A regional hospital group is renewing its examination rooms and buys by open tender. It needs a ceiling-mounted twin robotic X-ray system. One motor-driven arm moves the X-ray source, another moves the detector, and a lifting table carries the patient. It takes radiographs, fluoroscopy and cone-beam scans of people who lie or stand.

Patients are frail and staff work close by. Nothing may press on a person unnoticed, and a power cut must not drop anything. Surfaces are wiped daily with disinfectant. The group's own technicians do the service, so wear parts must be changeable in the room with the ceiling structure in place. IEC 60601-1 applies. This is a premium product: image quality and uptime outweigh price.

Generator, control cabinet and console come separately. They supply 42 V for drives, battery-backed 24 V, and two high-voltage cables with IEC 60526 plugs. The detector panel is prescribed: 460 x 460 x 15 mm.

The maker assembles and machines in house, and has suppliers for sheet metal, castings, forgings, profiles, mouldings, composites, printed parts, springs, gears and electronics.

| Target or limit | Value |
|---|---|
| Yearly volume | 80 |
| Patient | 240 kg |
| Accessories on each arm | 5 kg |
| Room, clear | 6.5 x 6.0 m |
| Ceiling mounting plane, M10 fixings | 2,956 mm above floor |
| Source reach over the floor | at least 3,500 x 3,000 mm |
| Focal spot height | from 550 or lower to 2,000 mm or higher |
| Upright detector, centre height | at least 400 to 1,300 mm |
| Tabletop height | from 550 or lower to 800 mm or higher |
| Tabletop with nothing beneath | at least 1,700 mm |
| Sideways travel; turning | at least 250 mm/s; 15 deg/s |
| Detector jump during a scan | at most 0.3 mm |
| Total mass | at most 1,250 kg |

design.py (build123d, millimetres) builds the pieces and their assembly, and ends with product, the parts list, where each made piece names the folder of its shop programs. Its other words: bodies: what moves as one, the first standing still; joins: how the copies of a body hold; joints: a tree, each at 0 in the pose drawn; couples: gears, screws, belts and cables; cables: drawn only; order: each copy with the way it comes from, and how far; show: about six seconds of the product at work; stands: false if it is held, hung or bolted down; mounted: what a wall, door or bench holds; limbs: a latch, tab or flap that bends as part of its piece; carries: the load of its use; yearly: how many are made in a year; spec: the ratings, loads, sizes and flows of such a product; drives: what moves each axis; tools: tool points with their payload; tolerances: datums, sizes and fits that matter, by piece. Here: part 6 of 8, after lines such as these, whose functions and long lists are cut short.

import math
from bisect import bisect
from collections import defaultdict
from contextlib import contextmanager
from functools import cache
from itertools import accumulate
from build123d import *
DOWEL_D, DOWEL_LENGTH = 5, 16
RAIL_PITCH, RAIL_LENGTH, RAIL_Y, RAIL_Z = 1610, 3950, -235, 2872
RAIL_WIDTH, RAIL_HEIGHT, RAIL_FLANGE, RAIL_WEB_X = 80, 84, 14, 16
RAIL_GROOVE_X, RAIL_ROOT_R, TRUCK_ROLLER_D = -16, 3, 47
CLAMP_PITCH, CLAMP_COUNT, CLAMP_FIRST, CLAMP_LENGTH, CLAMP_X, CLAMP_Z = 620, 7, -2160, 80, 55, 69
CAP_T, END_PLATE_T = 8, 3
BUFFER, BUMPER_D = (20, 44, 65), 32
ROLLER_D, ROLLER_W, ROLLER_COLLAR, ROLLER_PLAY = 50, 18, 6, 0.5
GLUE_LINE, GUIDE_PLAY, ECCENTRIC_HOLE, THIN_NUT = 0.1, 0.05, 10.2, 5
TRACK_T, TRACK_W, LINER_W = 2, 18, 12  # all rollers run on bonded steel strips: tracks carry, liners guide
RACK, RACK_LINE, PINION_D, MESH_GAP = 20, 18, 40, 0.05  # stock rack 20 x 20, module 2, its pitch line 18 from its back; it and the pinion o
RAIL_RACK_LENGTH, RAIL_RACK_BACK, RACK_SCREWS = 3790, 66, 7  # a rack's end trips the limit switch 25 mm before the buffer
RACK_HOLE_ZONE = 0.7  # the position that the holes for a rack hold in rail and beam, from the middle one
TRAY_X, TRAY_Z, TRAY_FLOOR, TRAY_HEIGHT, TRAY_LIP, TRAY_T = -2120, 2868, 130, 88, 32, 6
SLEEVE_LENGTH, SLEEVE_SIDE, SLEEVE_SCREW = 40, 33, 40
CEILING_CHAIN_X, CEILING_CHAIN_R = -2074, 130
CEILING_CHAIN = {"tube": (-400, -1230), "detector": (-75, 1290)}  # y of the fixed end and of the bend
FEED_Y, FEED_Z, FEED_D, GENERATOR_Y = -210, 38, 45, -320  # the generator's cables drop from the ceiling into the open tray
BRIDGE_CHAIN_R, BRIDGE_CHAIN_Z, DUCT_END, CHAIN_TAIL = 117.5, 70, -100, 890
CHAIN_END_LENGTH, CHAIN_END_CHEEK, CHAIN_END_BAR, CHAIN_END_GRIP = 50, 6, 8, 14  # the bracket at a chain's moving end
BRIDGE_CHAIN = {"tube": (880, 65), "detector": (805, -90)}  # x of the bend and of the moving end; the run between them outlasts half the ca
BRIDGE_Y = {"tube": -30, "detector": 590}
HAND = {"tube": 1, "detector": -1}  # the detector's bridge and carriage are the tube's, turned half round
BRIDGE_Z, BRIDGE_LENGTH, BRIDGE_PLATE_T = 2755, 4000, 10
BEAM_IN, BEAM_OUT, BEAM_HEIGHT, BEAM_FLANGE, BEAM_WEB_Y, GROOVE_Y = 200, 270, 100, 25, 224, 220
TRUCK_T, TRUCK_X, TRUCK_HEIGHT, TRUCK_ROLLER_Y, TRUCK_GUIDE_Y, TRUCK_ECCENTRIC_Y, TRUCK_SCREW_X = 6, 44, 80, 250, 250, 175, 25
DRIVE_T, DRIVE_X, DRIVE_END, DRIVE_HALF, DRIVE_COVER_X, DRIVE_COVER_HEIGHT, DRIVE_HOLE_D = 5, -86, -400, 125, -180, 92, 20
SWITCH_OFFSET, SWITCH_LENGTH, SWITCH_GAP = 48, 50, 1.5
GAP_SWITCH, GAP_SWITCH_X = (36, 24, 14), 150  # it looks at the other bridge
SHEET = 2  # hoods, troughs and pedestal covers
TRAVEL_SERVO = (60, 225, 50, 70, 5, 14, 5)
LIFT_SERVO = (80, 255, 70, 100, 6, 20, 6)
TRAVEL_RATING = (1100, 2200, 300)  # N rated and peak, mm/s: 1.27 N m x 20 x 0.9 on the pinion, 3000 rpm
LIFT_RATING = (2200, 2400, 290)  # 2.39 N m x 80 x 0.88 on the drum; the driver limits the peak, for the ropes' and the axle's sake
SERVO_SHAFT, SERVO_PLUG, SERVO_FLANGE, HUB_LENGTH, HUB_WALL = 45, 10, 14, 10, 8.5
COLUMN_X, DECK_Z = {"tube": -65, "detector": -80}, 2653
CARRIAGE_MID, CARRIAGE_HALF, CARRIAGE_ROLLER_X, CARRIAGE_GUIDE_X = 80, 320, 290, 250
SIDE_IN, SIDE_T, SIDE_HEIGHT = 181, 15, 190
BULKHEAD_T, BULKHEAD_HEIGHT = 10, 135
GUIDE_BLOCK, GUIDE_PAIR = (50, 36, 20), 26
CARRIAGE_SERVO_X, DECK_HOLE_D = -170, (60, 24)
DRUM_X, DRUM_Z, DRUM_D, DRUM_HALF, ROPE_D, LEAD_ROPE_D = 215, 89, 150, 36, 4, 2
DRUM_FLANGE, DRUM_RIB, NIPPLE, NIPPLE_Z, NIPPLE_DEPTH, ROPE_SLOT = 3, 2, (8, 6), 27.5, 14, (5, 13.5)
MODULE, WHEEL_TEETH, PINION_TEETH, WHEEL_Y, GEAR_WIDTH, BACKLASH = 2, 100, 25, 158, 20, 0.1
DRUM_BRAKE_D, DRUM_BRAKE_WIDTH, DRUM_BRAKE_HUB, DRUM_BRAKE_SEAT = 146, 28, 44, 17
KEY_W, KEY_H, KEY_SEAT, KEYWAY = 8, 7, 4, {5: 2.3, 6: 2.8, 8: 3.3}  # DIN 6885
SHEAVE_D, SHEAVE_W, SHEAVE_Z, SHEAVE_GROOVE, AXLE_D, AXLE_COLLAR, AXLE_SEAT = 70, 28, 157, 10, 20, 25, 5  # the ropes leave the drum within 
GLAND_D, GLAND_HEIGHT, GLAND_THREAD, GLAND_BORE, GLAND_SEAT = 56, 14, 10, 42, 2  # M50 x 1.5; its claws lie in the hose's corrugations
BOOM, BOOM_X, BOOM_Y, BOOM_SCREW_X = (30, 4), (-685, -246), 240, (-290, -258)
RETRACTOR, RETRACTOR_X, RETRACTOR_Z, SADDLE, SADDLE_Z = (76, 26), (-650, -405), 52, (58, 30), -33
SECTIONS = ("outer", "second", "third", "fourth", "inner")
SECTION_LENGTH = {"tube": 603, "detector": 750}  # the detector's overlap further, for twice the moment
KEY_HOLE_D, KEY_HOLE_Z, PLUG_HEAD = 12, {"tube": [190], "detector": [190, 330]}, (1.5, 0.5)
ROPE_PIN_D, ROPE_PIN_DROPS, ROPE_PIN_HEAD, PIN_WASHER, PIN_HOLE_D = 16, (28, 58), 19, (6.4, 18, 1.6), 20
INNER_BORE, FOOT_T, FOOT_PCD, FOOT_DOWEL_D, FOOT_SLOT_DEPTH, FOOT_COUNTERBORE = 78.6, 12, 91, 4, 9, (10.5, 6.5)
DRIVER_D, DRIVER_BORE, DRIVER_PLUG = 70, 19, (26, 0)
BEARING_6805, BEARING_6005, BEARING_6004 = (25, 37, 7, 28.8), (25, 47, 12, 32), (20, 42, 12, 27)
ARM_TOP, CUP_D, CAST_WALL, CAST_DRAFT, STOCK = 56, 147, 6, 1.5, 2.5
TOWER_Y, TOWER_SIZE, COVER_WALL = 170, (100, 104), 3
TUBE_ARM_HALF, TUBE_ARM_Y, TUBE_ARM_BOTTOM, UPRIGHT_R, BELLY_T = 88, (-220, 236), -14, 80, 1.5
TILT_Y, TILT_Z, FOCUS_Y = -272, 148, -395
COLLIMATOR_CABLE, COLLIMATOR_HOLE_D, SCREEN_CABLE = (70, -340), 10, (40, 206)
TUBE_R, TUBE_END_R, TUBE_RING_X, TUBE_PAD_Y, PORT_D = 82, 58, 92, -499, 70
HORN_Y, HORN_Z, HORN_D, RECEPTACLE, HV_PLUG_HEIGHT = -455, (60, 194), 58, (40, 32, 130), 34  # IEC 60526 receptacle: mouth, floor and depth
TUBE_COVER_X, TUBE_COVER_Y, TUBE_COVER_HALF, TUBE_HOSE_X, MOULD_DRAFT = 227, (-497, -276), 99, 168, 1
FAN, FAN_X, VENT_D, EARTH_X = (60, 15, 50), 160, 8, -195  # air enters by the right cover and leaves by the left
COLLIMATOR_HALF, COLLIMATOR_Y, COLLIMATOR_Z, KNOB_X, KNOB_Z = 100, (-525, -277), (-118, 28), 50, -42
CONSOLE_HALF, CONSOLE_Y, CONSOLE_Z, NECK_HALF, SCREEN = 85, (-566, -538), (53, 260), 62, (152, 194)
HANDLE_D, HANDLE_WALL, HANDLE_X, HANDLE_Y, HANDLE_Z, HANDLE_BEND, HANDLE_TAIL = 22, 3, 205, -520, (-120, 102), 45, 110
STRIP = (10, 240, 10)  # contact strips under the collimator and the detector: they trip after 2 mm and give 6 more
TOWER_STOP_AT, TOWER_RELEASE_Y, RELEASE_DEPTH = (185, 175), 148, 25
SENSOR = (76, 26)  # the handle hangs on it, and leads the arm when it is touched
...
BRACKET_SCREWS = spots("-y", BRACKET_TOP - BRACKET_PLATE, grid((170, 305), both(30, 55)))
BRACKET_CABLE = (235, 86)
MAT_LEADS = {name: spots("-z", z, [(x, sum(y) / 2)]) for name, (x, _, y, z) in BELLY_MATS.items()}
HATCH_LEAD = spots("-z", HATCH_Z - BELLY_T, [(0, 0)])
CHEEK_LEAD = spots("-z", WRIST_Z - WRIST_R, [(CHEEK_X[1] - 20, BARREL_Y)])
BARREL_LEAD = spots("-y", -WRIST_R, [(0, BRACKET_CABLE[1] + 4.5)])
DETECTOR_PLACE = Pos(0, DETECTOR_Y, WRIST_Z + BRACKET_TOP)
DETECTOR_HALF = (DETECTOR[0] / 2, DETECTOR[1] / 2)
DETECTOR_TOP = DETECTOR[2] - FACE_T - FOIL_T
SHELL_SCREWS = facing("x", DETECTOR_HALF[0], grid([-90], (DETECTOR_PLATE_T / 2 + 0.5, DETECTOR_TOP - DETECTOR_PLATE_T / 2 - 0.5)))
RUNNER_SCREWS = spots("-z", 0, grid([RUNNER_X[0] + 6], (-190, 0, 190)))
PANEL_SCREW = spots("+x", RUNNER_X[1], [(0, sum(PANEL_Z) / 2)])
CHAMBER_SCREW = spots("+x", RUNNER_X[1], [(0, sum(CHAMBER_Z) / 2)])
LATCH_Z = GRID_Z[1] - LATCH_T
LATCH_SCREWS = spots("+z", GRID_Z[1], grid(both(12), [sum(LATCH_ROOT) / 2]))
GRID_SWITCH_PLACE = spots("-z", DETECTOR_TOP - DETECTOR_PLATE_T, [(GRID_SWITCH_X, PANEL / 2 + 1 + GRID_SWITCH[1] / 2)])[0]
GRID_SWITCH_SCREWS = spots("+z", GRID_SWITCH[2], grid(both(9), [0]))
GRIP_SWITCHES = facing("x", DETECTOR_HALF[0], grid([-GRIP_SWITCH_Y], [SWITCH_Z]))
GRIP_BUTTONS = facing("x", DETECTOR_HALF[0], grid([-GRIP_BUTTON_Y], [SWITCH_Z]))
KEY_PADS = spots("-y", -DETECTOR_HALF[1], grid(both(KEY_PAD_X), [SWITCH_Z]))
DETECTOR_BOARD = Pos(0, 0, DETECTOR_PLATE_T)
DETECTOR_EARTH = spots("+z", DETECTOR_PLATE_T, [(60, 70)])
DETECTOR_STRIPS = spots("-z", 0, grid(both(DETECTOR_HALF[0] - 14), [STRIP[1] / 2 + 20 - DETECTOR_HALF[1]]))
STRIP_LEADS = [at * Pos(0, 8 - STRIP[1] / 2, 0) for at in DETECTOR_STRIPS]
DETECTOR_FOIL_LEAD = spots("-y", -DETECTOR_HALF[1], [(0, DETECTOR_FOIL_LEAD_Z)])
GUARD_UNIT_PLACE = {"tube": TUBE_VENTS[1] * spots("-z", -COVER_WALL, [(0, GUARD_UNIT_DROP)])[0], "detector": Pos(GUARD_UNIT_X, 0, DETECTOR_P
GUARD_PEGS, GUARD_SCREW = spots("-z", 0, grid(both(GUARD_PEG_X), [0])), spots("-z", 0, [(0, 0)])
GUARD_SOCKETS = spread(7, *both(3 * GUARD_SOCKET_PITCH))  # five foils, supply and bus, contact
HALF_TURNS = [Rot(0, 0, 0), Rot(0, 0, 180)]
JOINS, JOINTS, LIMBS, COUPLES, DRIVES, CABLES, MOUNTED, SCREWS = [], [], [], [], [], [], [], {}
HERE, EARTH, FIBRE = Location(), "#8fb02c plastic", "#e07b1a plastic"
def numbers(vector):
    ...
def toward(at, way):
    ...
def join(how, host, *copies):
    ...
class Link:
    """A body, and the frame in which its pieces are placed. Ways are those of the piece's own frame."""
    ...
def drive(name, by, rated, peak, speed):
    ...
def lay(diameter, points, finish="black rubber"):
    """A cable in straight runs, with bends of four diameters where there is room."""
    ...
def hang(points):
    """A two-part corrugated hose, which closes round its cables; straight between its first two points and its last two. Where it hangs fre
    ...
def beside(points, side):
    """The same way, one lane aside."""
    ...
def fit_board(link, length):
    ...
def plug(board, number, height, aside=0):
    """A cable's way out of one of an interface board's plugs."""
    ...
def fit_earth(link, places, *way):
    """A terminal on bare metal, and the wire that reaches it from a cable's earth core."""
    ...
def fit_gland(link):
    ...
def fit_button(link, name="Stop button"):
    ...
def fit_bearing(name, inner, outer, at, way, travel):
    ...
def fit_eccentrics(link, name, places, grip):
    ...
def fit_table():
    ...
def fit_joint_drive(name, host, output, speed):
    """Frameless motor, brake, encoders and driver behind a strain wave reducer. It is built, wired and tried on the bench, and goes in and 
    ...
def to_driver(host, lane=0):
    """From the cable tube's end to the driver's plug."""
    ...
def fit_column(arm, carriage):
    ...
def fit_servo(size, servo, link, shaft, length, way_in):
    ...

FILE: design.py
def fit_carriage(arm, rack):
    carriage = Link(f"{arm} carriage", CARRIAGE[arm])
    drum, pinion, travel = (Link(f"{arm} {name}", CARRIAGE[arm] * at) for name, at in (("drum", DRUM), ("lift pinion", LIFT_MOTOR), ("carriage pinion", CARRIAGE_SERVO)))

    def fit_side_plate(name, z, way):
        """Its bearing is pressed in on the bench, by the outer ring. The shaft's fit is made later, with a sleeve on the inner ring, through the hole behind it."""
        plate = carriage.put(name)
        inner, outer = fit_bearing("6005", drum, carriage * DRUM, Pos(0, 0, z), way, 15)
        join("press", plate, outer)
        return plate, inner

    _, guide_ring = fit_side_plate("Guide side plate", -SIDE_IN - BEARING_6005[2], "+z")
    carriage.each("Guide block", GUIDE_BLOCKS, 20, "-y")
    carriage.screws("Cap", 6, 25, [block * at for block in GUIDE_BLOCKS for at in GUIDE_BLOCK_SCREWS])
    carriage.each("Guide roller", [block * at for block in GUIDE_BLOCKS for at in GUIDE_ROLLER], 20)
    fit_eccentrics(carriage, "Carriage eccentric", [block * at for block in GUIDE_BLOCKS for at in GUIDE_ECCENTRIC], GUIDE_BLOCK[2])
    with drum.aside("drum", "+z", 30):
        shaft = drum.put("Drum shaft")
        key = lambda middle, length, d: drum.put(f"Key 8x7x{length}", "+x", 10, Pos(d / 2 - KEY_SEAT, 0, middle))
        key(*DRUM_KEYS[1])
        hubs = [drum.put("Rope drum", "+z", 240)]
        drum.each("Rope nipple", deeper(ROPE_POCKETS, NIPPLE_DEPTH), 25)
        drum.screws("Set", 10, 8, ROPE_POCKETS)
        key(*DRUM_KEYS[2])
        bonded = [drum.unit([(carriage * DRUM).place("Left-hand spring cartridge", SECOND_SPRING), drum.place("Left-hand spring arbor", SECOND_SPRING)], "+z", 160)[1]]
        carriage.put("Spring plate", "+y", 80)
        (carriage * DRUM).screws("Sunk", 6, 20, SECOND_SPRING_SCREWS)
        key(*DRUM_KEYS[3])
        bonded.append(drum.unit([(carriage * DRUM).place("Drum brake"), drum.place("Drum brake hub")], "+z", 70)[1])
        (carriage * DRUM).screws("Cap", 6, 25, DRUM_BRAKE_SCREWS)
        key(*DRUM_KEYS[4])
        hubs.append(drum.put("Lift wheel", "+z", 50, Pos(0, 0, WHEEL_Y)))
        key(*DRUM_KEYS[0])
        hubs.append(drum.unit([(carriage * DRUM).place("Spring cartridge"), drum.place("Spring arbor")], "-z", 100)[1])
        join("glue", shaft, *bonded)
        join("press", shaft, *hubs)
    (carriage * DRUM).screws("Sunk", 6, 25, SPRING_SCREWS)
    axle, sheaves = carriage * AXLE, [Link(f"{arm} {name}", CARRIAGE[arm] * AXLE * Pos(0, 0, y)) for name, y in (("sheave", 0), ("lead sheave", LEAD_ROPE_Y - SHEAVE_GROOVE))]
    with axle.aside("sheaves", "+z", 20):
        pin = axle.put("Sheave axle")
        for sheave, way, share in zip(sheaves, ("+z", "-z"), (1, 4)):
            with sheave.aside("sheave", way, 200):
                wheel = sheave.put("Sheave")
                inner, outer = fit_bearing("6004", Link(carriage.body, sheave.frame), sheave, Pos(0, 0, -BEARING_6004[2] / 2), "+z", 20)
            join("press", wheel, outer)
            join("press", pin, inner)
            sheave.follows(f"{arm} drum", DRUM_D / SHEAVE_D / share, carriage, cable=True)
    with carriage.aside("column", "-z", 150):
        sections, swivel = fit_column(arm, carriage)
    with carriage.aside("drive side", "+y", 30):
        drive_plate, drive_ring = fit_side_plate("Drive side plate", SIDE_IN, "-z")
        motor, gear = fit_servo("Travel", TRAVEL_SERVO, carriage * CARRIAGE_SERVO, travel, 25, TRAVEL_SERVO[1])
        carriage.each("Limit switch", CARRIAGE_SWITCHES, 55)
    join("press", shaft, guide_ring, drive_ring)
    carriage.screws("Sunk", 6, 25, BULKHEAD_SCREWS)
    axle.screws("Sunk", 8, 25, AXLE_SCREWS)
    carriage.each("Carriage roller", CARRIAGE_ROLLERS, 20)
    fit_eccentrics(carriage, "Carriage eccentric", CARRIAGE_COUNTERS, SIDE_T)
    carriage.put("Wire encoder")
    carriage.screws("Cap", 5, 16, WIRE_ENCODER_SCREWS)
    deck = carriage.put("Deck", "-z", 2300)
    join("snap", deck, *[carriage.put(f"Deck grommet {diameter}", "+z", 15, at) for at, diameter in zip(DECK_CABLE_HOLES, DECK_HOLE_D)])
    join("press", drive_plate, *carriage.each("Dowel 5x16", deeper(DECK_DOWELS, DOWEL_LENGTH), 20))
    carriage.screws("Cap", 8, 20, DECK_SCREWS)
    carriage.screws("Cap", 6, 20, SPRING_PLATE_SCREWS)
    with carriage.aside("lift motor", "+x", 160):
        motor_plate = carriage.put("Motor plate")
        winch, small = fit_servo("Lift", LIFT_SERVO, carriage * LIFT_MOTOR, pinion, 25, LIFT_SERVO[1])
    join("press", motor_plate, *carriage.each("Dowel 5x16", deeper(MOTOR_DOWELS, DOWEL_LENGTH), 20))
    carriage.screws("Cap", 6, 20, MOTOR_PLATE_SCREWS)
    board = fit_board(carriage * CARRIAGE_BOARD, 16)
    fit_earth(carriage, DECK_EARTH, plug(board, 0, 40, -3))
    for hood in HOODS:
        with (carriage * hood).aside("hood", "+x", 120):
            join("press", carriage.put("Hood", at=hood), *(carriage * hood).each("Clinch nut M4", HOOD_NUTS + STAY_NUTS, 5))
        (carriage * hood).screws("Button", 4, 10, HOOD_SCREWS)
    for hood in HOODS:
        carriage.put("Side panel", "-y", at=hood)
        (carriage * hood).screws("Button", 4, 8, PANEL_SCREWS)
    for name, user, way, reach, screws in (("Carriage end cover", "tube", "-x", 260, BOWL_SCREWS[-1:]), ("Carriage cover", "detector", "-z", 2300, BOWL_SCREWS[:-1])):
        with carriage.aside(name.lower(), way, reach):
            cover = carriage.put(name)
            if user == "detector":
                join("glue", cover, carriage.put("Column collar", "-z"))
                join("snap", cover, carriage.put("Grommet", "+z", 10, TRUNK_INLET))
            if user == arm:
                fit_gland(carriage * HOSE_OUTLETS[user])
            else:
                join("snap", cover, carriage.put("Blind grommet", "+z", 10, HOSE_OUTLETS[user]))
        carriage.screws("Button", 4, 10, screws)
    carriage.each("Long spacer", deeper(STAY_SCREWS, SHEET + STAY_GAP), 10)
    carriage.put("Cover stay", "-y")
    carriage.screws("Button", 4, 12, STAY_FEET)
    carriage.screws("Button", 4, 35, STAY_SCREWS)
    if arm == "tube":
        carriage.put("Hose boom", "+z", 10, BOOM_PLACE)
        carriage.screws("Button", 6, 12, BOOM_SCREWS)
        for at in RETRACTORS:
            carriage.unit([carriage.place("Hose retractor", at), carriage.place("Hose saddle", at)], "+y", 30)
            (carriage * at).screws("Button", 5, 12, RETRACTOR_SCREWS)
    along_trough = lambda places: [Pos(TROUGH_X[arm] + (HAND[arm] - 1) * at.position.X, 0, 0) * at for at in places]
    with carriage.aside("trough", "-y", 50):
        carriage.put(f"{arm.title()} trough", at=Pos(TROUGH_X[arm], 0, 0))
        carriage.put("Chain end bracket", "-x", 60, Pos(TROUGH_X[arm] + HAND[arm] * CHAIN_END_LENGTH / 2, TROUGH_Y, LOWER_RUN_Z) * Rot(0, 0, 90 - 90 * HAND[arm]) * Rot(90, 0, 0))
        carriage.screws("Button", 5, 8, along_trough(TROUGH_END_SCREWS))
    carriage.screws("Button", 6, 10, along_trough(TROUGH_SCREWS))

    travel.follows(f"{arm} carriage", -HAND[arm] * math.degrees(2 / PINION_D), carriage, between=[gear, rack], unit=True)
    drum.follows(f"{arm} lift", math.degrees(2 / DRUM_D), carriage, cable=True)
    pinion.follows(f"{arm} drum", -WHEEL_TEETH / PINION_TEETH, carriage, between=[small, hubs[1]])
    drive(f"{arm} carriage", motor, *TRAVEL_RATING)
    drive(f"{arm} lift", winch, *LIFT_RATING)
    # The ropes wind onto drum and shaft and run over the sheaves; each is drawn from where it leaves the drum, without its turns
    crown, r = SHEAVE_Z + SHEAVE_D / 2, SHEAVE_D / 2

    def eye(y, z, r=3 * ROPE_D):
        low = z - (ROPE_PIN_D + ROPE_D) / 2
        return sections[4].via((0, y, z + 3 * r), (0, y + r, z + r), (0, y + r, low, r), (0, y - r, low, r), (0, y - r, z + r), (0, y - 1, z + 3 * r - 2))

    for y, radius, sheave, diameter, end in [*[(y, DRUM_D / 2, sheaves[0], ROPE_D, eye(y, z)) for _, y, z in (pin.position for pin in ROPE_PINS[arm])],
                                             (LEAD_ROPE_Y, DRUM_D / 8, sheaves[1], LEAD_ROPE_D, sections[1].via((0, LEAD_ROPE_Y, SECTION_LENGTH[arm] + 8)))]:
        slope = math.atan2(SHEAVE_Z - DRUM_Z, DRUM_X - r) + math.asin((r - radius) / math.hypot(SHEAVE_Z - DRUM_Z, DRUM_X - r))
        start = Link(drum.body, carriage.frame).via((DRUM_X + radius * math.sin(slope), y, DRUM_Z + radius * math.cos(slope)))
        lay(diameter, start + Link(sheave.body, carriage.frame).via((r + r * math.tan(slope / 2), y, crown, r)) + carriage.via((0, y, crown, r)) + end, "stainless steel")
    lay(0.8, carriage.via((*WIRE_OUTLET, BULKHEAD_HEIGHT)) + sections[4].via((*WIRE_OUTLET, SECTION_LENGTH[arm] + 8)), "stainless steel")
    (x0, y0, _), (x1, y1, _) = (at.position for at in DECK_CABLE_HOLES)
    lay(8, plug(board, 1, 55) + carriage.via((x1, y1, -63), (x1, y1, DRUM_Z)) + (carriage * LIFT_MOTOR).via((0, 0, -LIFT_SERVO[1] - SERVO_PLUG)))
    rim = DRUM_BRAKE_D / 2 * math.sqrt(0.5)
    lay(4, carriage.via(*[(DRUM_X + reach, sum(DRUM_BRAKE_Z) / 2, DRUM_Z + reach) for reach in (rim, rim + 25)], (PINION_X, 90, DRUM_Z + 70), (PINION_X, -105, DRUM_Z + 70), (PINION_X, -105, DRUM_Z + LIFT_SERVO[0] / 2 - 3)))
    z = CARRIAGE_SERVO.position.Z
    lay(8, plug(board, 2, 82) + carriage.via((130, -135, -90), (-80, -135, -90), (x0, y0, -90), (x0, y0, z)) + (carriage * CARRIAGE_SERVO).via((0, 0, -TRAVEL_SERVO[1] - SERVO_PLUG)))
    sensors = [(carriage * at).via((0, 0, -230), (0, 0, -SWITCH_LENGTH)) for at in CARRIAGE_SWITCHES] + [carriage.via((-150, 40, 160), (-BULKHEAD_X - BULKHEAD_T, 40, 160))]
    for lane, (dx, dy), end in zip((-5, 0, 5), ((-18, 0), (18, 0), (0, -18)), sensors):
        lay(4, plug(board, 4, 112 + lane, lane) + carriage.via((120, -125, lane - 120), (-80, -125, lane - 120), (x0 + dx, y0 + dy, -100), (x0 + dx, y0 + dy, end[0][1].Z - DECK_Z)) + end)
    return carriage, board, swivel

def fit_bridge(arm, rack):
    hand, frame = HAND[arm], Link("frame")
    bridge, top = Link(f"{arm} bridge", BRIDGE[arm]), Link(f"{arm} bridge", DRIVE[arm])
    pinion, switch = Link(f"{arm} bridge pinion", DRIVE[arm] * DRIVE_SERVO), DRIVE_SWITCHES[hand < 0]  # on the side of its own end of the rails
    gap_switch, driver = GAP_SWITCHES[hand < 0], top * Pos(DRIVER_X, 0, 0)

    def fit_tracks(side):
        return bridge.each("Beam track", [Pos(0, side * BEAM_ROLLER[0], z) for z in (BEAM_FLANGE - TRACK_T, BEAM_TRACK)], BRIDGE_LENGTH, "+x")

    def close_end(turn):
        with (bridge * turn).aside("end plate", "+x", 80):
            bridge.put("Bridge end plate", at=turn)
            (bridge * turn).each("Buffer", deeper(BRIDGE_BUFFER_SCREWS, BRIDGE_PLATE_T), 20, "-z")
            (bridge * turn).screws("Sunk", 6, 20, BRIDGE_BUFFER_SCREWS)
        (bridge * turn).screws("Sunk", 8, 25, BRIDGE_PLATE_SCREWS)

    with frame.aside("bridge", "-y" if hand > 0 else "+y", 2700):
        guide_beam = bridge.put(f"{arm.title()} guide beam")
        liners = bridge.each("Beam liner", [Pos(0, y, 0) for y in both(LINER_OFFSET, -GROOVE_Y)], 15, "-z")
        join("glue", guide_beam, *fit_tracks(-1), *liners)
        close_end(HALF_TURNS[1])
        with bridge.aside("rack beam", "+x", 80):
            join("glue", bridge.put("Rack beam"), *fit_tracks(1))
            beam_rack = bridge.put("Beam rack", "-z")
            bridge.each("Low head screw M5x16", BEAM_RACK_SCREWS, 19)
            bridge.each("Striker", STRIKERS, 10)
            bridge.screws("Sunk", 3, 8, [striker * at for striker in STRIKERS for at in STRIKER_SCREWS])
            bridge.put("Gap switch", at=gap_switch)
            (bridge * gap_switch).screws("Cap", 4, 20, GAP_SWITCH_SCREWS)
            bridge.each("Bumper", BUMPER, 20)
        for k in (-1, 0, 1):
            truck = Link(bridge.body, Pos(k * RAIL_PITCH, BRIDGE_Y[arm], BRIDGE_Z + BEAM_HEIGHT))
            truck.put("Truck")
            truck.screws("Cap", 8, 16, TRUCK_SCREWS)
            truck.each("Truck roller", TRUCK_ROLLERS, 25)
            truck.each("Nut M12", [at * Pos(0, 0, -TRUCK_T) * Rot(180, 0, 0) for at in TRUCK_ROLLERS], 16)
            fit_eccentrics(truck, "Truck eccentric", TRUCK_COUNTERS, TRUCK_T)
            truck.each("Keeper" if k else "Guide roller", TRUCK_GUIDES, 20)
            if k == 0:
                fit_eccentrics(truck, "Truck eccentric", TRUCK_ECCENTRICS, TRUCK_T)
        with bridge.aside("carriage", "+x", 2400):
            carriage, board, swivel = fit_carriage(arm, beam_rack)
        close_end(HALF_TURNS[0])
        top.put("Drive bracket")
        top.screws("Cap", 8, 16, DRIVE_SCREWS)
        motor, gear = fit_servo("Travel", TRAVEL_SERVO, top * DRIVE_SERVO, pinion, 20, DRIVE_X - DRIVE_END + 30)
        top.put("Limit switch", "+z", 55, switch)
        fit_earth(top, DRIVE_EARTH, (top * DRIVE_SERVO).via((0, 0, -TRAVEL_SERVO[1] - SERVO_PLUG), (0, 0, -TRAVEL_SERVO[1] - SERVO_PLUG - 20)))
        join("snap", top.put("Drive cover", travel=100), top.put("Cover grommet", "+z", 10, DRIVE_CABLE_HOLE[0]))
        top.screws("Button", 4, 6, DRIVE_COVER_SCREWS)
        driver.put("Chain driver")
        driver.screws("Button", 5, 12, DRIVER_SCREWS)
        driver.put("Chain clip", "+z", 70, DRIVER_CHAIN_END)
        (driver * DRIVER_CHAIN_END).screws("Button", 5, 8, deeper(CLIP_THREADS, -SHEET))
        bridge.put("Cable duct", "-y", at=DUCT[arm])
        (bridge * DUCT[arm]).screws("Button", 5, 10, DUCT_SCREWS)

    (_, ceiling_bend), (bridge_bend, chain_end) = CEILING_CHAIN[arm], BRIDGE_CHAIN[arm]
    y, duct_y, duct_z = DRIVE[arm].position.Y, BRIDGE_Y[arm] - hand * (BEAM_OUT + SLEEVE_SIDE), BRIDGE_Z + BRIDGE_CHAIN_Z
    upper = Link(f"{arm} ceiling chain", Location(Plane((CEILING_CHAIN_X + CEILING_CHAIN_R, ceiling_bend, CEILING_CHAIN_Z), (0, -hand, 0), (0, 0, -hand))))
    lower = Link(f"{arm} bridge chain", Pos(bridge_bend, duct_y, duct_z - BRIDGE_CHAIN_R) * Rot(90, 0, 0))
    frame.unit([frame.place(f"{arm.title()} ceiling chain sleeve", CEILING_SLEEVE[arm]), upper.place(f"{arm.title()} ceiling chain")], "-y" if hand > 0 else "+y", 2100)
    (frame * CEILING_SLEEVE[arm]).screws("Button", 5, 10, CEILING_SLEEVE_SCREWS)
    frame.unit([bridge.place(f"{arm.title()} bridge chain sleeve", BRIDGE_SLEEVE[arm]), lower.place(f"{arm.title()} bridge chain")], "+x", 3100)
    (bridge * BRIDGE_SLEEVE[arm]).screws("Button", 5, 12, SLEEVE_SCREWS)

    other = 2 * BEAM_OUT + BUFFER[2]  # what the other bridge takes of the rails
    reach, middle = RAIL_END - BUFFER[2] - TRUCK_ROLLER_Y - TRUCK_ROLLER_D / 2 - other / 2, RAIL_Y - BRIDGE_Y[arm] - hand * other / 2
    top.joint(f"{arm} bridge", "slide", frame, "+y", both(reach, middle))
    reach, middle = BEAM_END - BUFFER[2] - CARRIAGE_ROLLER_X - ROLLER_D / 2, -COLUMN_X[arm] - hand * CARRIAGE_MID
    Link(carriage.body, Pos(carriage.frame.position)).joint(f"{arm} carriage", "slide", bridge, "+x", both(reach, middle))
    pinion.follows(f"{arm} bridge", math.degrees(2 / PINION_D), bridge, between=[gear, rack], unit=True)
    Link(upper.body, Pos(upper.frame.position)).follows(f"{arm} bridge", 0.5, frame, "slide", "+y", cable=True)
    lower.follows(f"{arm} carriage", 0.5, bridge, "slide", "+x", cable=True)
    drive(f"{arm} bridge", motor, *TRAVEL_RATING)

    on_bridge, r, R, past = Link(bridge.body), CEILING_CHAIN_R, BRIDGE_CHAIN_R, DRIVER_X + 95
    trunk = [*(frame * TRAY * FEED).via((0, 0, 29), (0, 0, TRAY_X - CEILING_CHAIN_X)), *upper.via((r, r, 0, r), (r, -r, 0, r)),
             *on_bridge.via((DRIVER_X, y + hand * 130, CEILING_CHAIN_Z), (past, y + hand * 130, CEILING_CHAIN_Z + 15), (past, duct_y, CEILING_CHAIN_Z + 15), (past, duct_y, duct_z))]
    inlet = TRUNK_INLET.position
    onward = [*lower.via((R, R, 0, R), (R, -R, 0, R)), *Link(carriage.body).via((chain_end - 12, duct_y, duct_z - 2 * R)),
              *carriage.via((inlet.X, -BEAM_OUT - SLEEVE_SIDE - 5, inlet.Z), (inlet.X, -190, inlet.Z))]
    lanes = [(0, a, b) for a, b in grid(both(8), both(8))]
    rise = top.via((past + 8, duct_y - y, 6), (DRIVE_END - 250, duct_y - y, 6), (DRIVE_END - 80, 0, DRIVE_SERVO.position.Z))
    lay(8, beside(trunk, lanes[0])[:-1] + rise + (top * DRIVE_SERVO).via((0, 0, -TRAVEL_SERVO[1] - SERVO_PLUG)))
    lay(4, (top * switch).via((0, 0, -SWITCH_LENGTH), (0, 0, -235)) + top.via((switch.position.X - 235, -27 * hand, DRIVE_SERVO.position.Z)))
    across = [(hand * x, y, z) for x, y, z in ((-GAP_SWITCH_X, BEAM_OUT + 7, BEAM_HEIGHT / 2 + 12), (-GAP_SWITCH_X, BEAM_OUT + 7, BEAM_HEIGHT + 3), (-GAP_SWITCH_X, BEAM_MID, BEAM_HEIGHT + 3),
                                               (-56, BEAM_MID, BEAM_HEIGHT + 3), (-56, -155, BEAM_HEIGHT + 9), (-280, -155, BEAM_HEIGHT + 9))]
    lay(4, bridge.via(*across) + top.via((-297, 27 * hand, DRIVE_SERVO.position.Z)))
    lay(12, beside(trunk + onward, lanes[1]) + carriage.via((inlet.X, -120, -85)) + plug(board, 0, 77)[::-1])
    outlet = carriage * HOSE_OUTLETS[arm]
    if arm == "tube":
        drop = frame.via((CEILING_CHAIN_X, GENERATOR_Y, RAIL_Z + RAIL_HEIGHT), (CEILING_CHAIN_X, GENERATOR_Y, CEILING_CHAIN_Z))
        generator = lambda lane: beside(drop + trunk[2:] + onward, (lane[1], lane[2], 0))
        for lane, side in zip(lanes[2:], both(8)):
            lay(13, generator(lane) + carriage.via((120, side - 160, inlet.Z), (-130, side - 160, inlet.Z)) + outlet.via((side, 0, -85), (side, 0, GLAND_SEAT)), "grey rubber")
        for diameter, side, finish in ((7, -16, "black rubber"), (4, 16, EARTH)):
            lay(diameter, generator((0, 0, side)) + carriage.via((120, -145, inlet.Z + side), (-130, -145, inlet.Z + side)) + outlet.via((side / 2, -13, -85), (side / 2, -13, GLAND_SEAT)), finish)
        lay(9, plug(board, 3, 60) + carriage.via((160, 135, -68), (-120, 135, -68)) + outlet.via((0, 12, -75), (0, 12, GLAND_SEAT)))
    else:
        lay(9, plug(board, 3, 50) + outlet.via((0, 0, -70), (0, 0, GLAND_SEAT)))
        lay(2, beside(trunk + onward, lanes[2]) + carriage.via((inlet.X + 40, -100, -62)) + outlet.via((0, -12, -62), (0, -12, GLAND_SEAT)), FIBRE)
    return outlet, swivel


def fit_tower(arm, link):
    link.put("Board bracket")
    link.screws("Cap", 5, 12, TOWER_FOOT_SCREWS)
    board = fit_board(link * TOWER_BOARD, 14)
    fit_earth(link, TOWER_EARTH, plug(board, 0, 30, -3), link.via((0, TOWER_BACK - 42, ARM_TOP + 45)))
    with link.aside("tower", "+z", 150):
        tower = link.put(f"{arm.title()} tower")
        fit_button(link * TOWER_STOP)
        fit_button(link * TOWER_RELEASE, "Release button")
        if arm == "tube":
            fit_gland(link * TOWER_HOSE[arm])
        with link.aside("tower cap", "+z", 30):
            cap = link.put("Tower cap", at=TOWER_TOP[arm])
            if arm == "tube":
                join("snap", cap, (link * TOWER_TOP[arm]).put("Blind grommet", "+z", 10, TOWER_CAP_HOLE[0]))
            else:
                fit_gland(link * TOWER_HOSE[arm])
        join("glue", tower, cap)
    link.screws("Button", 4, 8, TOWER_SCREWS)
    lay(9, (link * TOWER_HOSE[arm]).via((0, 0, GLAND_SEAT), (0, 0, -62)) + plug(board, 0, 66)[::-1])
    lay(4, (link * TOWER_STOP).via((0, 0, -38), (0, 0, -70)) + plug(board, 6, 40)[::-1])
    lay(3, (link * TOWER_RELEASE).via((0, 0, -RELEASE_DEPTH), (0, 0, -45)) + plug(board, 4, 60)[::-1])
    return board


def down_the_tower(link, board, number, x, z):
    y = TOWER_CABLE_HOLE[0].position.Y + 7 * (2 - number)
    return plug(board, number, TOWER_BACK - COVER_WALL - BRACKET_T - y) + link.via((x, y, ARM_TOP + 14), (x, y, z))


def guard_plug(unit, number, height):
    """A cable's way out of one of a proximity unit's sockets."""
    x, top = GUARD_SOCKETS[number], GUARD_UNIT[2] + GUARD_SOCKET[2]
    return unit.via((x, 0, top), (x, 0, top + height))


def wire_tube_guard(head, unit, into_elbow):
    """The foils' leads run along the covers' floor, and rise to the unit; its own come down from the elbow."""
    rise = lambda number, drop: unit.via((GUARD_SOCKETS[number], -drop, GUARD_UNIT[2] + GUARD_SOCKET[2] + 8)) + guard_plug(unit, number, 8)[::-1]
    wall, skin, (x, y), top = TUBE_COVER_X - COVER_WALL - GLUE_LINE - GUARD_T, GLUE_LINE + GUARD_T / 2, COLLIMATOR_CABLE, COLLIMATOR_Z[1]
    level = TILT_Z - GUARD_UNIT_DROP
    for number, side in ((0, -1), (4, 1)):
        down = [(side * wall, COVER_FOIL_LEAD_Y, TILT_Z), (side * (wall - 12), COVER_FOIL_LEAD_Y, TILT_Z), (side * (wall - 12), -310, level - 22)]
        lay(GUARD_LEAD_D, head.via(*down) + rise(number, 22))
    for number, edge, lane in ((1, (x + 10, COLLIMATOR_Y[1] + skin), 1.5), (2, (COLLIMATOR_HALF + skin, y), -1.5)):
        way = [(*edge, top), (*edge, top + 10), (x + 3.3, y + lane, top + 10), (x + 3.3, y + lane, level - 41)]
        lay(GUARD_LEAD_D, head.via(*way) + rise(number, 41))
    x, y, z = SCREEN_CABLE[0] + 4, FOCUS_Y - TUBE_R - 8, SCREEN_CABLE[1]
    way = [(CONSOLE_HALF + GLUE_LINE, CONSOLE_FOIL_LEAD_Y, z), (x, CONSOLE_FOIL_LEAD_Y, z), (x, y, z), (x, y, level - 22), (130, -470, level - 30)]
    lay(GUARD_LEAD_D, head.via(*way) + rise(3, 30))
    for number, diameter, lane in ((5, 4, -14), (6, 2, 17)):
        lay(diameter, into_elbow(lane)[::-1] + head.via((FAN_X + GUARD_SOCKETS[number], -318, 228)) + guard_plug(unit, number, 17)[::-1])

def fit_tube_arm(outlet, swivel):
    arm, head = Link("tube arm", ARM["tube"]), Link("tube head", ARM["tube"])
    arm.put("Tube arm", "-z", 70)
    arm.screws("Sunk", 8, 25, SWIVEL_SCREWS)
    belly = arm.put("Belly plate", "-z")
    arm.screws("Button", 4, 8, BELLY_SCREWS)
    join("glue", belly, arm.put("Tube arm mat", "-z"))
    board = fit_tower("tube", arm)
    tilt = fit_joint_drive("tube tilt", arm * TILT["tube"], head * TILT["tube"], 30)
    head.put("Tube plate", "-y")
    head.screws("Sunk", 8, 25, TUBE_PLATE_SCREWS)
    housing, envelope, *electrodes = head.unit([head.place(name) for name in ("Tube housing", "Tube envelope", "Tube anode", "Tube cathode")], "-y", 30)
    join("glue", envelope, housing, *electrodes)  # its maker fuses the electrodes into the glass, and screws that into the housing
    head.each("High-voltage plug", HV_PLUGS, RECEPTACLE[2] + 5)
    for at in TUBE_SCREWS:
        head.screws("Sunk", 8, 30, [at])
    arm.put("Arm hood", "+z", 190)
    arm.screws("Button", 4, 10, ARM_HOOD_SCREWS)
    knobs = [head.place("Collimator knob", at) for at in COLLIMATOR_KNOBS] + [head.place("Collimator key", COLLIMATOR_KEY[0])]
    collimator, *_ = head.unit([head.place("Collimator"), head.place("Collimator blades"), *knobs], "-z", 50)
    head.screws("Cap", 6, 20, COLLIMATOR_SCREWS)
    join("glue", collimator, head.put("Collimator front foil", "-y", 260), head.put("Collimator rear foil", "+y", 20))
    rails = head.each("Accessory rail", ACCESSORY_RAILS, 20, "-z")
    head.screws("Button", 4, 12, [rail * Pos(-3, 0, 0) * at for rail in ACCESSORY_RAILS for at in ACCESSORY_SCREWS])
    for rail, at in zip(rails, ACCESSORY_RAILS):
        join("glue", rail, head.put("Contact strip", at=at * RAIL_STRIP))
    with head.aside("right cover", "+x", 240):
        cover, guard = head.put("Right tube cover"), head * GUARD_UNIT_PLACE["tube"]
        join("glue", cover, head.put("Cover foil", "-x", 240))
        guard.put("Proximity unit", travel=10)
        guard.screws("Button", 4, 10, deeper(GUARD_SCREW, -COVER_WALL))
    elbow = head.put("Hose elbow", at=TUBE_HOSES[1])
    join("glue", elbow, cover, head.put("Hose socket", "+z", 12, TUBE_HOSES[1] * ELBOW_MOUTH))
    with head.aside("left cover", "-x", 240):
        join("glue", head.put("Left tube cover"), head.put("Cover foil", "-x", 240, Pos(0, 0, 2 * TILT_Z) * Rot(0, 180, 0)))
        fit_gland(head * TUBE_HOSES[0])
        head.put("Blanking strip", "+x", TUBE_HOSE_X, TUBE_HOSES[0])
        head.put("Fan", "-z", 20, TUBE_VENTS[0])
        (head * TUBE_VENTS[0]).screws("Button", 4, 12, FAN_SCREWS)
    head.screws("Button", 4, 12, TUBE_COVER_SCREWS)
    head.put("Handle sensor", "-y")
    head.screws("Sunk", 6, 20, SENSOR_SCREWS)
    join("press", head.put("Handle", "-y", 150), *head.each("Handle plug", spots("+y", HANDLE_Y + HANDLE_TAIL, grid(both(HANDLE_X), [HANDLE_Z[0]])), 20))
    head.screws("Cap", 6, 30, HANDLE_SCREWS)
    console = head.put("Console", "-y", 60)
    head.screws("Cap", 5, 12, CONSOLE_SCREWS)
    join("glue", console, head.put("Touch screen", "-y", 15))
    join("glue", console, head.put("Console foil", "-y"))
    join("glue", console, *[head.put("Handle root", "+x", 30, Pos(side * NECK_HALF, HANDLE_Y, HANDLE_Z[1]) * Rot(0, 90 - 90 * side, 0)) for side in both(1)])

    arm.joint("tube swivel", "hinge", swivel, "+z", (-154, 182))
    (head * TILT["tube"]).joint("tube tilt", "hinge", arm, "+z", (-140, 140))
    groove, left, right = TUBE_ARM_BOTTOM + 4.5, head * TUBE_HOSES[0], head * TUBE_HOSES[1]
    saddles = [(x + side * SADDLE[1] / 2, BOOM_Y + RETRACTOR[1] / 2, SADDLE_Z) for x in RETRACTOR_X for side in both(1)]
    turn = Link(outlet.body).via((-560, -85, 2615), (-700, -10, 2615), (-800, 100, 2620), (-795, 185, 2620)) + Link(outlet.body, CARRIAGE["tube"]).via(*saddles) + Link(outlet.body).via((-400, 205, 2560))
    fall = [p for k, at in enumerate(((-425, 160, 2385), (-485, 90, 2190), (-540, 25, 1980))) for p in Link(f"tube stage {k + 1}").via(at)]
    slack = Link(arm.body).via((-555, -15, 1730), (-515, -75, 1600), (-450, -165, 1580), (-395, -230, 1660))
    hang(outlet.via((0, 0, GLAND_SEAT), (0, 0, 25)) + turn + fall + slack + Link(head.body).via((-385, -240, 1880), (-340, -295, 1975), (-270, -380, 1970)) + left.via((0, 0, 30), (0, 0, GLAND_SEAT)))
    loop = head.via((170, -255, 325)) + arm.via((160, -120, 290), (190, -35, 145), (190, 90, 115), (175, 165, 175), (150, 175, 275))  # 860 mm in all
    hang((right * ELBOW_MOUTH).via((0, 0, GLAND_SEAT), (0, 0, 25)) + loop + (arm * TOWER_HOSE["tube"]).via((0, 0, 40), (0, 0, GLAND_SEAT)))
    lay(6, down_the_tower(arm, board, 1, 3.3, groove) + arm.via((3.3, 0, groove)) + to_driver(swivel))
    y = TILT_CABLE_HOLE[0].position.Y
    lay(6, down_the_tower(arm, board, 2, -3.3, groove) + arm.via((-3.3, y, groove), (0, y, ARM_TOP + 15)) + tilt.via((DRIVER_PLUG[0], 30, DRIVER_Z + 24), (*DRIVER_PLUG, DRIVER_Z + 24), (*DRIVER_PLUG, DRIVER_Z + 8)))
    roof, (cathode, anode) = TUBE_HOSES[0].position.Z - 7, (head * at * HV_OUTLET for at in HV_PLUGS)
    out_of_hose = lambda x, y: left.via((x, y, 25), (x, y, -20))
    into_elbow = lambda x: right.via((x, 0, -22), (x, 0, lean(ELBOW_R, ELBOW_ANGLE / 2), ELBOW_R)) + (right * ELBOW_MOUTH).via((x, 0, GLAND_SEAT))
    lay(13, left.via((-7, 4, 40), (-7, 4, -12, 39)) + cathode.via((0, 0, 0)), "grey rubber")
    lay(13, out_of_hose(5, -7) + head.via((-125, HORN_Y + 4, roof - 11), (60, HORN_Y + 4, roof - 11)) + anode.via((0, 0, 25), (0, 0, 0)), "grey rubber")
    lay(9, out_of_hose(8, 8) + head.via((-128, FOCUS_Y + 55, roof - 14), (128, FOCUS_Y + 55, roof - 14)) + into_elbow(0))
    lay(7, left.via((-4, 15, 25)) + head.via((-TUBE_HOSE_X - 4, FOCUS_Y + 15, TILT_Z + TUBE_END_R - 2)))
    lay(4, out_of_hose(-15, -7) + head.via((EARTH_X, FOCUS_Y, roof - 14), (EARTH_X, FOCUS_Y, TILT_Z + TUBE_END_R + 6)), EARTH)
    lay(3, out_of_hose(4, 17) + head.via((-FAN_X, -300, roof - 15), (-FAN_X, -290, TILT_Z + 50), (-FAN_X, -290, TILT_Z + FAN[0] / 2)))
    lay(7, plug(board, 3, 76) + arm.via((20, 138, ARM_TOP + 120)) + (arm * TOWER_HOSE["tube"]).via((-12, 0, -36), (-12, 0, GLAND_SEAT)))
    lay(5, into_elbow(9)[::-1] + head.via((150, -320, 215), (150, -320, 70), (*COLLIMATOR_CABLE, 70), (*COLLIMATOR_CABLE, COLLIMATOR_Z[1])))
    x, y = COLLIMATOR_CABLE[0], COLLIMATOR_CABLE[1] + 3.6
    lay(2, into_elbow(14)[::-1] + head.via((155, -316, 215), (155, -316, 64), (x, y, 64), (x, y, COLLIMATOR_Z[1])))
    lay(2, plug(board, 7, 70) + (arm * TOWER_HOSE["tube"]).via((12, 0, -50), (12, 0, GLAND_SEAT)))
    x, z = SCREEN_CABLE
    lay(5, into_elbow(-9)[::-1] + head.via((130, -430, z + 24), (115, -470, z + 4), (x, -470, z + 4), (x, TUBE_PAD_Y + 8, z), (x, CONSOLE_Y[0] + 8, z)))
    y, z = TUBE_PAD_Y - SENSOR_T + 3, HANDLE_Z[1] + SENSOR[1] / 2
    lay(4, head.via((0, y, z), (0, y, z + 18), (0, CONSOLE_Y[0] + 8, z + 18)))
    for at, inlet in zip(ACCESSORY_RAILS, STRIP_INLETS):
        x, y, z = (at * RAIL_STRIP).position + Vector(0, STRIP[1] / 2, -STRIP[2] / 2)
        lay(2.5, head.via((x, y, z), (x, y + 14, z), (inlet.position.X, y + 14, inlet.position.Z), tuple(inlet.position)))
    wire_tube_guard(head, guard, into_elbow)
    lay(2, plug(board, 7, 70, 3) + (arm * TOWER_HOSE["tube"]).via((15, 0, -50), (15, 0, GLAND_SEAT)))
    x, y, z = ARM_MAT_LEAD[0].position
    lay(2.5, arm.via((x, y, z), (x, y, ARM_TOP + 14)) + plug(board, 7, TOWER_BACK - COVER_WALL - BRACKET_T - y, -3)[::-1])


def fit_detector_arm(outlet, swivel):
    arm, head = Link("detector arm", ARM["detector"]), Link("detector head", ARM["detector"])
    barrel, box = head * TILT["detector"], head * DETECTOR_PLACE
    slide = Link("grid", box.frame)
    wrist = arm.put("Wrist housing", "-z", 70)
    arm.screws("Sunk", 8, 25, SWIVEL_SCREWS)
    hatch = arm.put("Hatch", "-z")
    arm.screws("Button", 4, 8, HATCH_SCREWS)
    join("glue", hatch, arm.put("Hatch mat", "+z", 10, HATCH_LEAD[0]))
    join("glue", wrist, arm.put("Wrist mat", "-z"), arm.put("Heel mat", "-z"))
    arm.put("Wrist grip", "+x")
    arm.screws("Cap", 6, 35, GRIP_SCREWS)
    board = fit_tower("detector", arm)
    with arm.aside("forearm", "-y", 40):
        join("glue", arm.put("Forearm"), arm.put("Forearm mat", "-z"), arm.put("Cheek mat", "-y", 30, CHEEK_CAP))
        with barrel.aside("barrel", "+z", 30):
            join("glue", barrel.put("Barrel"), barrel.put("Barrel mat", "-y"))
            tilt = fit_joint_drive("detector tilt", barrel, arm * TILT["detector"], 20)
            barrel.put("Barrel cap", at=Pos(0, 0, BARREL_Z[1]))
            (barrel * Pos(0, 0, BARREL_Z[1])).screws("Cap", 3, 10, BARREL_CAP_SCREWS)
        arm.screws("Sunk", 8, 25, CHEEK_SCREWS)
        arm.put("Cheek cap", at=CHEEK_CAP)
        (arm * CHEEK_CAP).screws("Cap", 3, 10, CHEEK_CAP_SCREWS)
        with box.aside("detector", "+z", 20):
            join("glue", box.put("Detector base"), *box.each("Contact strip", DETECTOR_STRIPS, 10))
            inside = fit_board(box * DETECTOR_BOARD, 16)
            fit_earth(box, DETECTOR_EARTH, plug(inside, 0, 30, -3))
            guard = box * GUARD_UNIT_PLACE["detector"]
            guard.put("Proximity unit", travel=10)
            guard.screws("Sunk", 4, 20, deeper(GUARD_SCREW, -DETECTOR_PLATE_T))
            box.each("Detector runner", HALF_TURNS, 20)
            box.screws("Sunk", 5, 16, [turn * at for turn in HALF_TURNS for at in RUNNER_SCREWS])
            for name, thread, places in (("Flat panel", 4, PANEL_SCREW), ("Exposure chamber", 3, CHAMBER_SCREW)):
                box.put(name, "-y", 480)
                box.screws("Cap", thread, 20, [turn * at for turn in HALF_TURNS for at in places])
            with box.aside("front shell", "-y", 280):
                shells = [box.put("Detector front shell")]
                join("glue", shells[0], box.put("Finger shell", "+y"))
            shells.append(box.put("Detector rear shell", "-y", 280, HALF_TURNS[1]))
            for shell, name, turn in zip(shells, ("front", "rear"), HALF_TURNS):
                join("glue", shell, box.put(f"Detector {name} foil", "-y", 280, turn))
            with box.aside("detector frame", "+z", 30):
                frame = box.put("Detector frame")
                box.put("Grid switch", at=GRID_SWITCH_PLACE)
                (box * GRID_SWITCH_PLACE).screws("Cap", 3, 20, GRID_SWITCH_SCREWS)
            box.screws("Button", 3, 8, [turn * at for turn in HALF_TURNS for at in SHELL_SCREWS])
            join("glue", box.put("Contact foil"), frame, box.put("Detector face"))
            with slide.aside("grid", "-y", GRID_OUT):
                slide.put("Scatter grid")
                latch = slide.put("Grid latch", travel=10)
                slide.screws("Sunk", 3, 8, LATCH_SCREWS)
            for shell, turn in zip(shells, HALF_TURNS):
                join("glue", shell, *(box * turn).each("Grip switch", GRIP_SWITCHES, 10), *(box * turn).each("Grip button", GRIP_BUTTONS, 10))
            join("glue", shells[0], *box.each("Key pad", KEY_PADS, 10))
        barrel.screws("Sunk", 8, 20, BRACKET_SCREWS)
    arm.screws("Sunk", 6, 16, SEAM_SCREWS)

    arm.joint("detector swivel", "hinge", swivel, "+z", (-170, 170))
    barrel.joint("detector tilt", "hinge", arm, "-z", (-40, 160))
    slide.joint("grid", "slide", head, "-y", (0, GRID_OUT))
    JOINTS[-1].update(comes_out=True, after={"grid latch": LATCH_ANGLE}, holds_by=[latch, shells[0]])
    LIMBS.append({"name": "grid latch", "of": latch, "box": [[-LATCH_W, LATCH_PAD[0] - 1, LATCH_Z - 1], [LATCH_W, LATCH_ROOT[0], GRID_Z[1] + LATCH_RISE + 1]],
                  "at": numbers((box.frame * Pos(0, LATCH_ROOT[0], LATCH_Z + LATCH_T / 2)).position), "axis": toward(box.frame, "+x"), "range": [0, LATCH_ANGLE]})
    fall = [p for k, at in zip((1, 2, 3, 3, 3), ((-545, 915, 2115), (-630, 1080, 1665), (-440, 1050, 1280), (-180, 940, 1150), (-25, 850, 1085))) for p in Link(f"detector stage {k}").via(at)]
    hang(outlet.via((0, 0, GLAND_SEAT), (0, 0, 30)) + fall + (arm * TOWER_HOSE["detector"]).via((0, 0, 25), (0, 0, GLAND_SEAT)))
    lay(6, down_the_tower(arm, board, 1, 0, WRIST_Z) + arm.via((0, 0, WRIST_Z)) + to_driver(swivel))
    way = lambda number, z: down_the_tower(arm, board, number, 2, z - 20) + arm.via((40, 80, z - 20), (40, -290, z), (82, -400, z), (86, BARREL_Y, z))
    lay(6, way(2, WRIST_Z - 3.2) + to_driver(tilt, -3.2))
    x, z = BRACKET_CABLE
    feed = way(3, WRIST_Z + 3.2) + barrel.via((0, 3.2, DRIVER_Z + 36), (50, 35, DRIVER_Z + 36), (50, 35, z), (130, 35, z), (x, 60, z))
    lay(6, feed + barrel.via((x, BRACKET_TOP + 41, z)) + plug(inside, 0, 33)[::-1])
    lay(2, (arm * TOWER_HOSE["detector"]).via((-10, -10, GLAND_SEAT), (-10, -10, -150)) + beside(feed[1:] + barrel.via((x, BRACKET_TOP + PANEL_Z[0], z)), (-4.2, 0, 0))[1:], FIBRE)
    (_, _, lead), floor = BARREL_LEAD[0].position, WRIST_Z - 45
    lay(2.5, barrel.via((0, -WRIST_R, lead), (0, -60, lead), (58, -25, lead), (55, 35, lead), (130, 35, lead), (x, 60, lead), (x, BRACKET_TOP + 36, lead)) + plug(inside, 7, 28, -5)[::-1])
    for k, (at, *way) in enumerate([(*CHEEK_LEAD, (CHEEK_LEAD[0].position.X, BARREL_Y, WRIST_Z - 12), (82, -400, WRIST_Z - 12), (30, -290, floor)),
                                    *[(at, (at.position.X, at.position.Y, floor)) for at, in (*MAT_LEADS.values(), HATCH_LEAD)]]):
        y = TOWER_CABLE_HOLE[0].position.Y + 3 * (k - 2)
        lay(2.5, arm.via(tuple(at.position), *way, (-7, y, floor + 3 * k), (-7, y, ARM_TOP + 14)) + plug(board, 7, TOWER_BACK - COVER_WALL - BRACKET_T - y, 2 * (k - 2))[::-1])
    lay(6, plug(inside, 1, PANEL_Z[0] - DETECTOR_PLATE_T))
    lay(4, plug(inside, 2, 33) + box.via((-60, 40, 41), (-60, 255, 41), (-60, 255, sum(CHAMBER_Z) / 2), (-60, PANEL / 2, sum(CHAMBER_Z) / 2)))
    gap, end = DETECTOR_HALF[0] - 12, DETECTOR_HALF[1] - 20
    for k, (sx, sy) in enumerate(grid(both(1), both(1))):
        lay(3, plug(inside, 4, 28 + 2 * k, 3 * k - 4.5) + box.via((sx * 200, sy * end, SWITCH_Z), (sx * gap, sy * end, SWITCH_Z), (sx * gap, sy * GRIP_SWITCH_Y, SWITCH_Z), (sx * DETECTOR_HALF[0], sy * GRIP_SWITCH_Y, SWITCH_Z)))
        lay(2, plug(inside, 4 + k // 2, 22 + k, 8) + box.via((sx * 200, sy * (end - 8), SWITCH_Z - 8), (sx * gap, sy * GRIP_BUTTON_Y, SWITCH_Z), (sx * DETECTOR_HALF[0], sy * GRIP_BUTTON_Y, SWITCH_Z)))
    for x in both(KEY_PAD_X):
        lay(3, plug(inside, 5, 30, x / 100) + box.via((0.8 * x, -200, SWITCH_Z + 6), (x, -end, SWITCH_Z + 5), (x, -DETECTOR_HALF[1], SWITCH_Z)))
    for x, y, _ in (at.position for at in STRIP_LEADS):
        lay(2.5, box.via((x, y, 0), (x, y, 18), (x, -end - 5, 18), (0.7 * x, -end - 5, 18)) + plug(inside, 7, 30, x / 100)[::-1])
    x, y, z = GRID_SWITCH_X, GRID_SWITCH_PLACE.position.Y + GRID_SWITCH[1] / 2, GRID_Z[1]
    lay(2.5, box.via((x, y, z), (x, end, z), (x, end, 39)) + plug(inside, 7, 31, 7)[::-1])
    foil, gap = DETECTOR_TOP + FOIL_T / 2, (GRID_Z[1] + DETECTOR_TOP - DETECTOR_PLATE_T) / 2
    lay(FOIL_T, box.via((0, WINDOW_HALF, foil), (0, WINDOW_HALF - 8, foil), (0, WINDOW_HALF - 8, gap), (0, end, gap), (0, end, 36)) + plug(inside, 7, 28, 5)[::-1])
    for number, turn in zip((4, 0), HALF_TURNS):
        lay(GUARD_LEAD_D, (box * turn * DETECTOR_FOIL_LEAD[0]).via((0, 0, GLUE_LINE), (0, 0, -30)) + guard_plug(guard, number, 15)[::-1])
    lay(4, plug(inside, 3, 34) + guard_plug(guard, 5, 15)[::-1])
    lay(2, plug(inside, 7, 30) + guard_plug(guard, 6, 11)[::-1])

def fit_ceiling():
    rails = [Link("frame", Pos(k * RAIL_PITCH, RAIL_Y, RAIL_Z)) for k in (-1, 0, 1)]
    clamps = [Pos(0, CLAMP_FIRST - RAIL_Y + k * CLAMP_PITCH, 0) * turn for k in range(CLAMP_COUNT) for turn in HALF_TURNS]
    for rail, name in zip(rails, ("Outer rail", "Middle rail", "Outer rail")):
        with rail.aside("rail", "-z", 30):
            copy = rail.put(name)
            strips = rail.each("Rail track", [Pos(RAIL_ROLLER[0], 0, z) for z in (RAIL_FLANGE - TRACK_T, RAIL_CHANNEL_TOP)], RAIL_LENGTH, "+y")
            if name == "Middle rail":
                strips += rail.each("Rail liner", [Pos(x, 0, 0) for x in both(LINER_OFFSET, RAIL_GROOVE_X)], 15, "-z")
        join("glue", copy, *strips)
        MOUNTED.extend([copy, *rail.each("Rail clamp", clamps, 15, "+x"), *rail.screws("Sunk", 10, 30, [clamp * at for clamp in clamps for at in CLAMP_SCREW], 150)])
    rack = rails[1].put("Rail rack", "-x")
    rails[1].screws("Cap", 6, 20, RAIL_RACK_SCREWS)
    tray = Link("frame", TRAY)
    copy = tray.put("Cable tray", "-z")
    MOUNTED.extend([copy, *tray.screws("Cap", 10, 20, TRAY_SCREWS)])
    tray.each("Tray arm", TRAY_ARMS, 20, "-z")
    tray.put("Tray ledge", travel=20)
    tray.screws("Sunk", 5, 12, [arm * at for arm in TRAY_ARMS for at in TRAY_ARM_SCREWS + LEDGE_SCREWS])
    fit_earth(tray, TRAY_EARTH, (tray * FEED).via((0, 0, 29), (0, 0, -60)))
    tray.put("Feed connector", at=FEED)
    tray.screws("Button", 5, 12, FEED_SCREWS)
    ends = {arm: fit_bridge(arm, rack) for arm in HAND}
    for rail in rails[::2]:
        rail.each("Buffer", deeper(RAIL_BUFFER_SCREWS, CAP_T), 70)
        rail.put("Rail cap", "+y", at=Pos(0, RAIL_END, 0))
        rail.put("Rail cap", "-y", at=Pos(0, -RAIL_END - CAP_T, 0))
        rail.screws("Button", 6, 25, CAP_SCREWS)
        rail.screws("Button", 6, 20, RAIL_BUFFER_SCREWS)
    rails[1].each("Rail end plate", [turn * Pos(0, -RAIL_END, 0) for turn in HALF_TURNS], 60, "-y")
    rails[1].screws("Button", 6, 20, END_PLATE_SCREWS)
    fit_tube_arm(*ends["tube"])
    fit_detector_arm(*ends["detector"])


fit_table()
fit_ceiling()

# Arms and table share one room: before an axis runs through its whole range, the controller takes what is in its way to these places.
ENDS = {joint["name"]: joint.get("range") for joint in JOINTS}
PAST_TABLE = {arm: {f"{arm} carriage": ENDS[f"{arm} carriage"][0]} for arm in HAND}
FIRST = {"tube bridge": {"detector bridge": ENDS["detector bridge"][1]},
         "tube lift": PAST_TABLE["tube"],
         "tube swivel": PAST_TABLE["tube"],
         "detector bridge": {"tube bridge": ENDS["tube bridge"][0], **PAST_TABLE["detector"]},
         "detector carriage": {"detector bridge": ENDS["detector bridge"][1], "detector swivel": 90},
         "detector lift": PAST_TABLE["detector"],
         "detector tilt": {**PAST_TABLE["detector"], "detector lift": 600},
         "table lift": PAST_TABLE["detector"]}
for joint in JOINTS:
    if joint["name"] in FIRST:
        joint["after"] = FIRST[joint["name"]]


# ---------------------------------------------------------------- materials and finishes

WHITE, GREY, DARK, ZINC = "#f1f1ef paint", "#c9cbcc paint", "#3c3e42 paint", "zinc steel"
EXTRUDED, PLATE, CAST = "aluminium 6063-T6", "aluminium 6061-T6", "aluminium A356"
STEEL, STRONG_STEEL, THIN_STEEL = "mild steel S235", "structural steel S355", "steel DC01"
MADE = {
    (EXTRUDED, "aluminium"): ["Outer rail", "Middle rail", "Accessory rail", "Detector runner"],
    (EXTRUDED, WHITE): ["Rail clamp", "Cable tray", "Tray ledge", "Hose boom", "Rack beam", "Tube guide beam", "Detector guide beam", "Cable duct", "Tube tower", "Detector tower",
                        *[f"{arm.title()} {name} section" for arm in HAND for name in SECTIONS]],
    (PLATE, WHITE): ["Bridge end plate"],
    (PLATE, "aluminium"): ["Guide block", "Rope drum", "Sheave", "Motor housing", "End shield", "Cable tube", "Tube plate", "Detector frame", "Cover arm", "Top insert"],
    ("aluminium 5052-H32", WHITE): ["Belly plate", "Hatch", "Detector front shell", "Detector rear shell", "Detector base"],
    (CAST, WHITE): ["Tube arm", "Wrist housing", "Forearm", "Barrel"],
    (STEEL, WHITE): ["Rail cap", "Rail end plate", "Tray arm", "Drive bracket", "Column foot"],
    (STEEL, ZINC): ["Truck", "Deck", "Drive side plate", "Guide side plate", "Bulkhead", "Motor plate", "Spring plate", "Board bracket", "Striker", "Stop lug", "Stop block"],
    (STRONG_STEEL, ZINC): ["Mast plate", "Mast stop"],
    (STRONG_STEEL, DARK): ["Upright"],
    (STEEL, DARK): ["Base plate", "Head plate"],
    (THIN_STEEL, WHITE): ["Drive cover", "Chain driver", "Hood", "Side panel", "Cover stay", "Tube trough", "Detector trough", "Lower cover", "Middle cover", "Upper cover"],
    ("steel C45", "blackened steel"): ["Drum shaft", "Rotor shaft"],
    ("alloy steel 42CrMo4", "blackened steel"): ["Lift wheel", "Lift pinion", "Sheave axle", "Rope pin"],
    ("bearing steel 100Cr6", "steel"): ["Tube guide bar", "Detector guide bar"],
    ("stainless spring steel 301", "stainless steel"): ["Rail track", "Rail liner", "Beam track", "Beam liner"],
    ("stainless steel 304", GREY): ["Handle"],
    ("ABS", "#f1f1ef plastic"): ["Carriage cover", "Carriage end cover", "Table hull", "Table end cover", "End lid", "Plinth cap", "Right tube cover", "Left tube cover"],
    ("ABS", WHITE): ["Column collar", "Hose elbow", "Tower cap", "Arm hood", "Console", "Cheek cap", "Barrel cap", "Near roll cradle", "Far roll cradle"],
    ("ABS", GREY): ["Handle root"],
    ("PA12", "#d5d6d6 plastic"): ["Grid latch"],
    ("ABS", DARK): ["Right kick corner", "Left kick corner"],
    ("ABS", "#3c3e42 plastic"): ["Kick bar"],
    ("phenolic laminate", "#b4b6b8 plastic"): ["Detector face"],
    ("foam", "#1d1d1f plastic"): ["Top nose", "Top core", "Root core"],
    ("FR4", "green plastic"): ["Interface board", "Driver board"],
}


def bought(name, grams, finish="steel", material="steel", *holes, **more):
    return {"bought": name, "grams": grams, "finish": finish, "material": material, **({"threads": [t for some in holes for t in some]} if holes else {}), **more}


def rack_holes(mouths, depth):
    """The tolerances of a row of holes in a rack's seat, taken from that seat and the middle hole; depth leads from the seat into them."""
    seat, points = (mouths[0].position + mouths[1].position) / 2, [numbers(at.position) for at in deeper(mouths, depth)]
    return {"general": "ISO 2768-mK", "datums": [numbers(seat), points[RACK_SCREWS // 2]], "features": [{"at": point, "position": RACK_HOLE_ZONE} for point in points]}


def stud(thread, length):
    return threads([HERE], thread, length, True)


RACK_SET, REDUCER, BRAKE = "rack and pinion set, module 2, rack 20 x 20, hardened", "strain wave reducer size 32, 160:1, with seal and crossed roller bearing for 580 N m", "spring-applied brake 24 V 8 W 2.5 N m"
TRAVEL, LIFT = "servo gearmotor 42 V 400 W 20:1 with slotted flange, driver, brake and multiturn encoder", "servo gearmotor 42 V 750 W 20:1 with driver, brake and multiturn encoder"
MOTOR, SPRING = "frameless servo motor 69 x 23, 42 V 1.6 N m, 0.35 N m/A", "spiral spring cartridge 30 N m at 12 turns"
LEFT_SPRING, DRUM_BRAKE = SPRING + ", left-hand", "spring-applied safety brake 24 V 20 W 55 N m"
X_RAY_TUBE, COLLIMATOR = "rotating anode X-ray tube assembly 150 kV with thermal switch", "motorised collimator 24 V with light field and dose-area meter"
ACTUATOR, PROFILE = "screw actuator 42 V 10 kN, 210 stroke, with driver, brake, safety nut and limit switches", "roller profile rail guide size 25, 65 kN static"
RETRACTOR_UNIT = "spring hose retractor 20 N with 1.6 m of steel cord and a hinged saddle for hose 46"
BLACK, PALE, CARBON = "black plastic", "#e9e9e6 plastic", "carbon fibre laminate"
BOUGHT = {
    "Nut M12": {"bought": "ISO4032 M12"},
    "Thin nut M10": {"bought": "ISO4035 M10"},
    "Anchor stud": {"bought": "ROD M12x40"},  # the end of an anchor that is bonded 110 mm into the floor
    **{f"Dowel {d}x{DOWEL_LENGTH}": {"bought": f"ISO2338 {d}x{DOWEL_LENGTH}"} for d in (FOOT_DOWEL_D, DOWEL_D)},
    "Pin washer": bought("large washer ISO 7093 M6", 3, ZINC),
    "Rope nipple": bought("swaged barrel nipple 8 x 6 on 4 mm rope", 2, "stainless steel"),
    **{f"Access plug {hole}": bought(f"flat hole plug {hole}, with ribs 0.4 oversize", hole / 20, "#f1f1ef plastic", "LDPE") for hole in (KEY_HOLE_D, PIN_HOLE_D)},
    # Cured carbon sheet and bar come from a laminator, cut to size; the maker bonds them round the foam under vacuum
    "Top skin": bought("carbon fibre sheet 2 mm, 110 GPa lengthwise, with grey gel coat", 5590, "#b4b6b8 plastic", CARBON),
    "Tongue plate": bought("carbon fibre sheet 6 mm, 110 GPa lengthwise", 4050, BLACK, CARBON),
    "Bottom skin": bought("carbon fibre sheet 2 mm, 110 GPa lengthwise", 4590, BLACK, CARBON),
    "Nose skin": bought("carbon fibre sheet 1 mm", 110, BLACK, CARBON),
    "Top spar": bought("pultruded carbon fibre bar 30 x 41, 130 GPa", 4140, BLACK, CARBON),
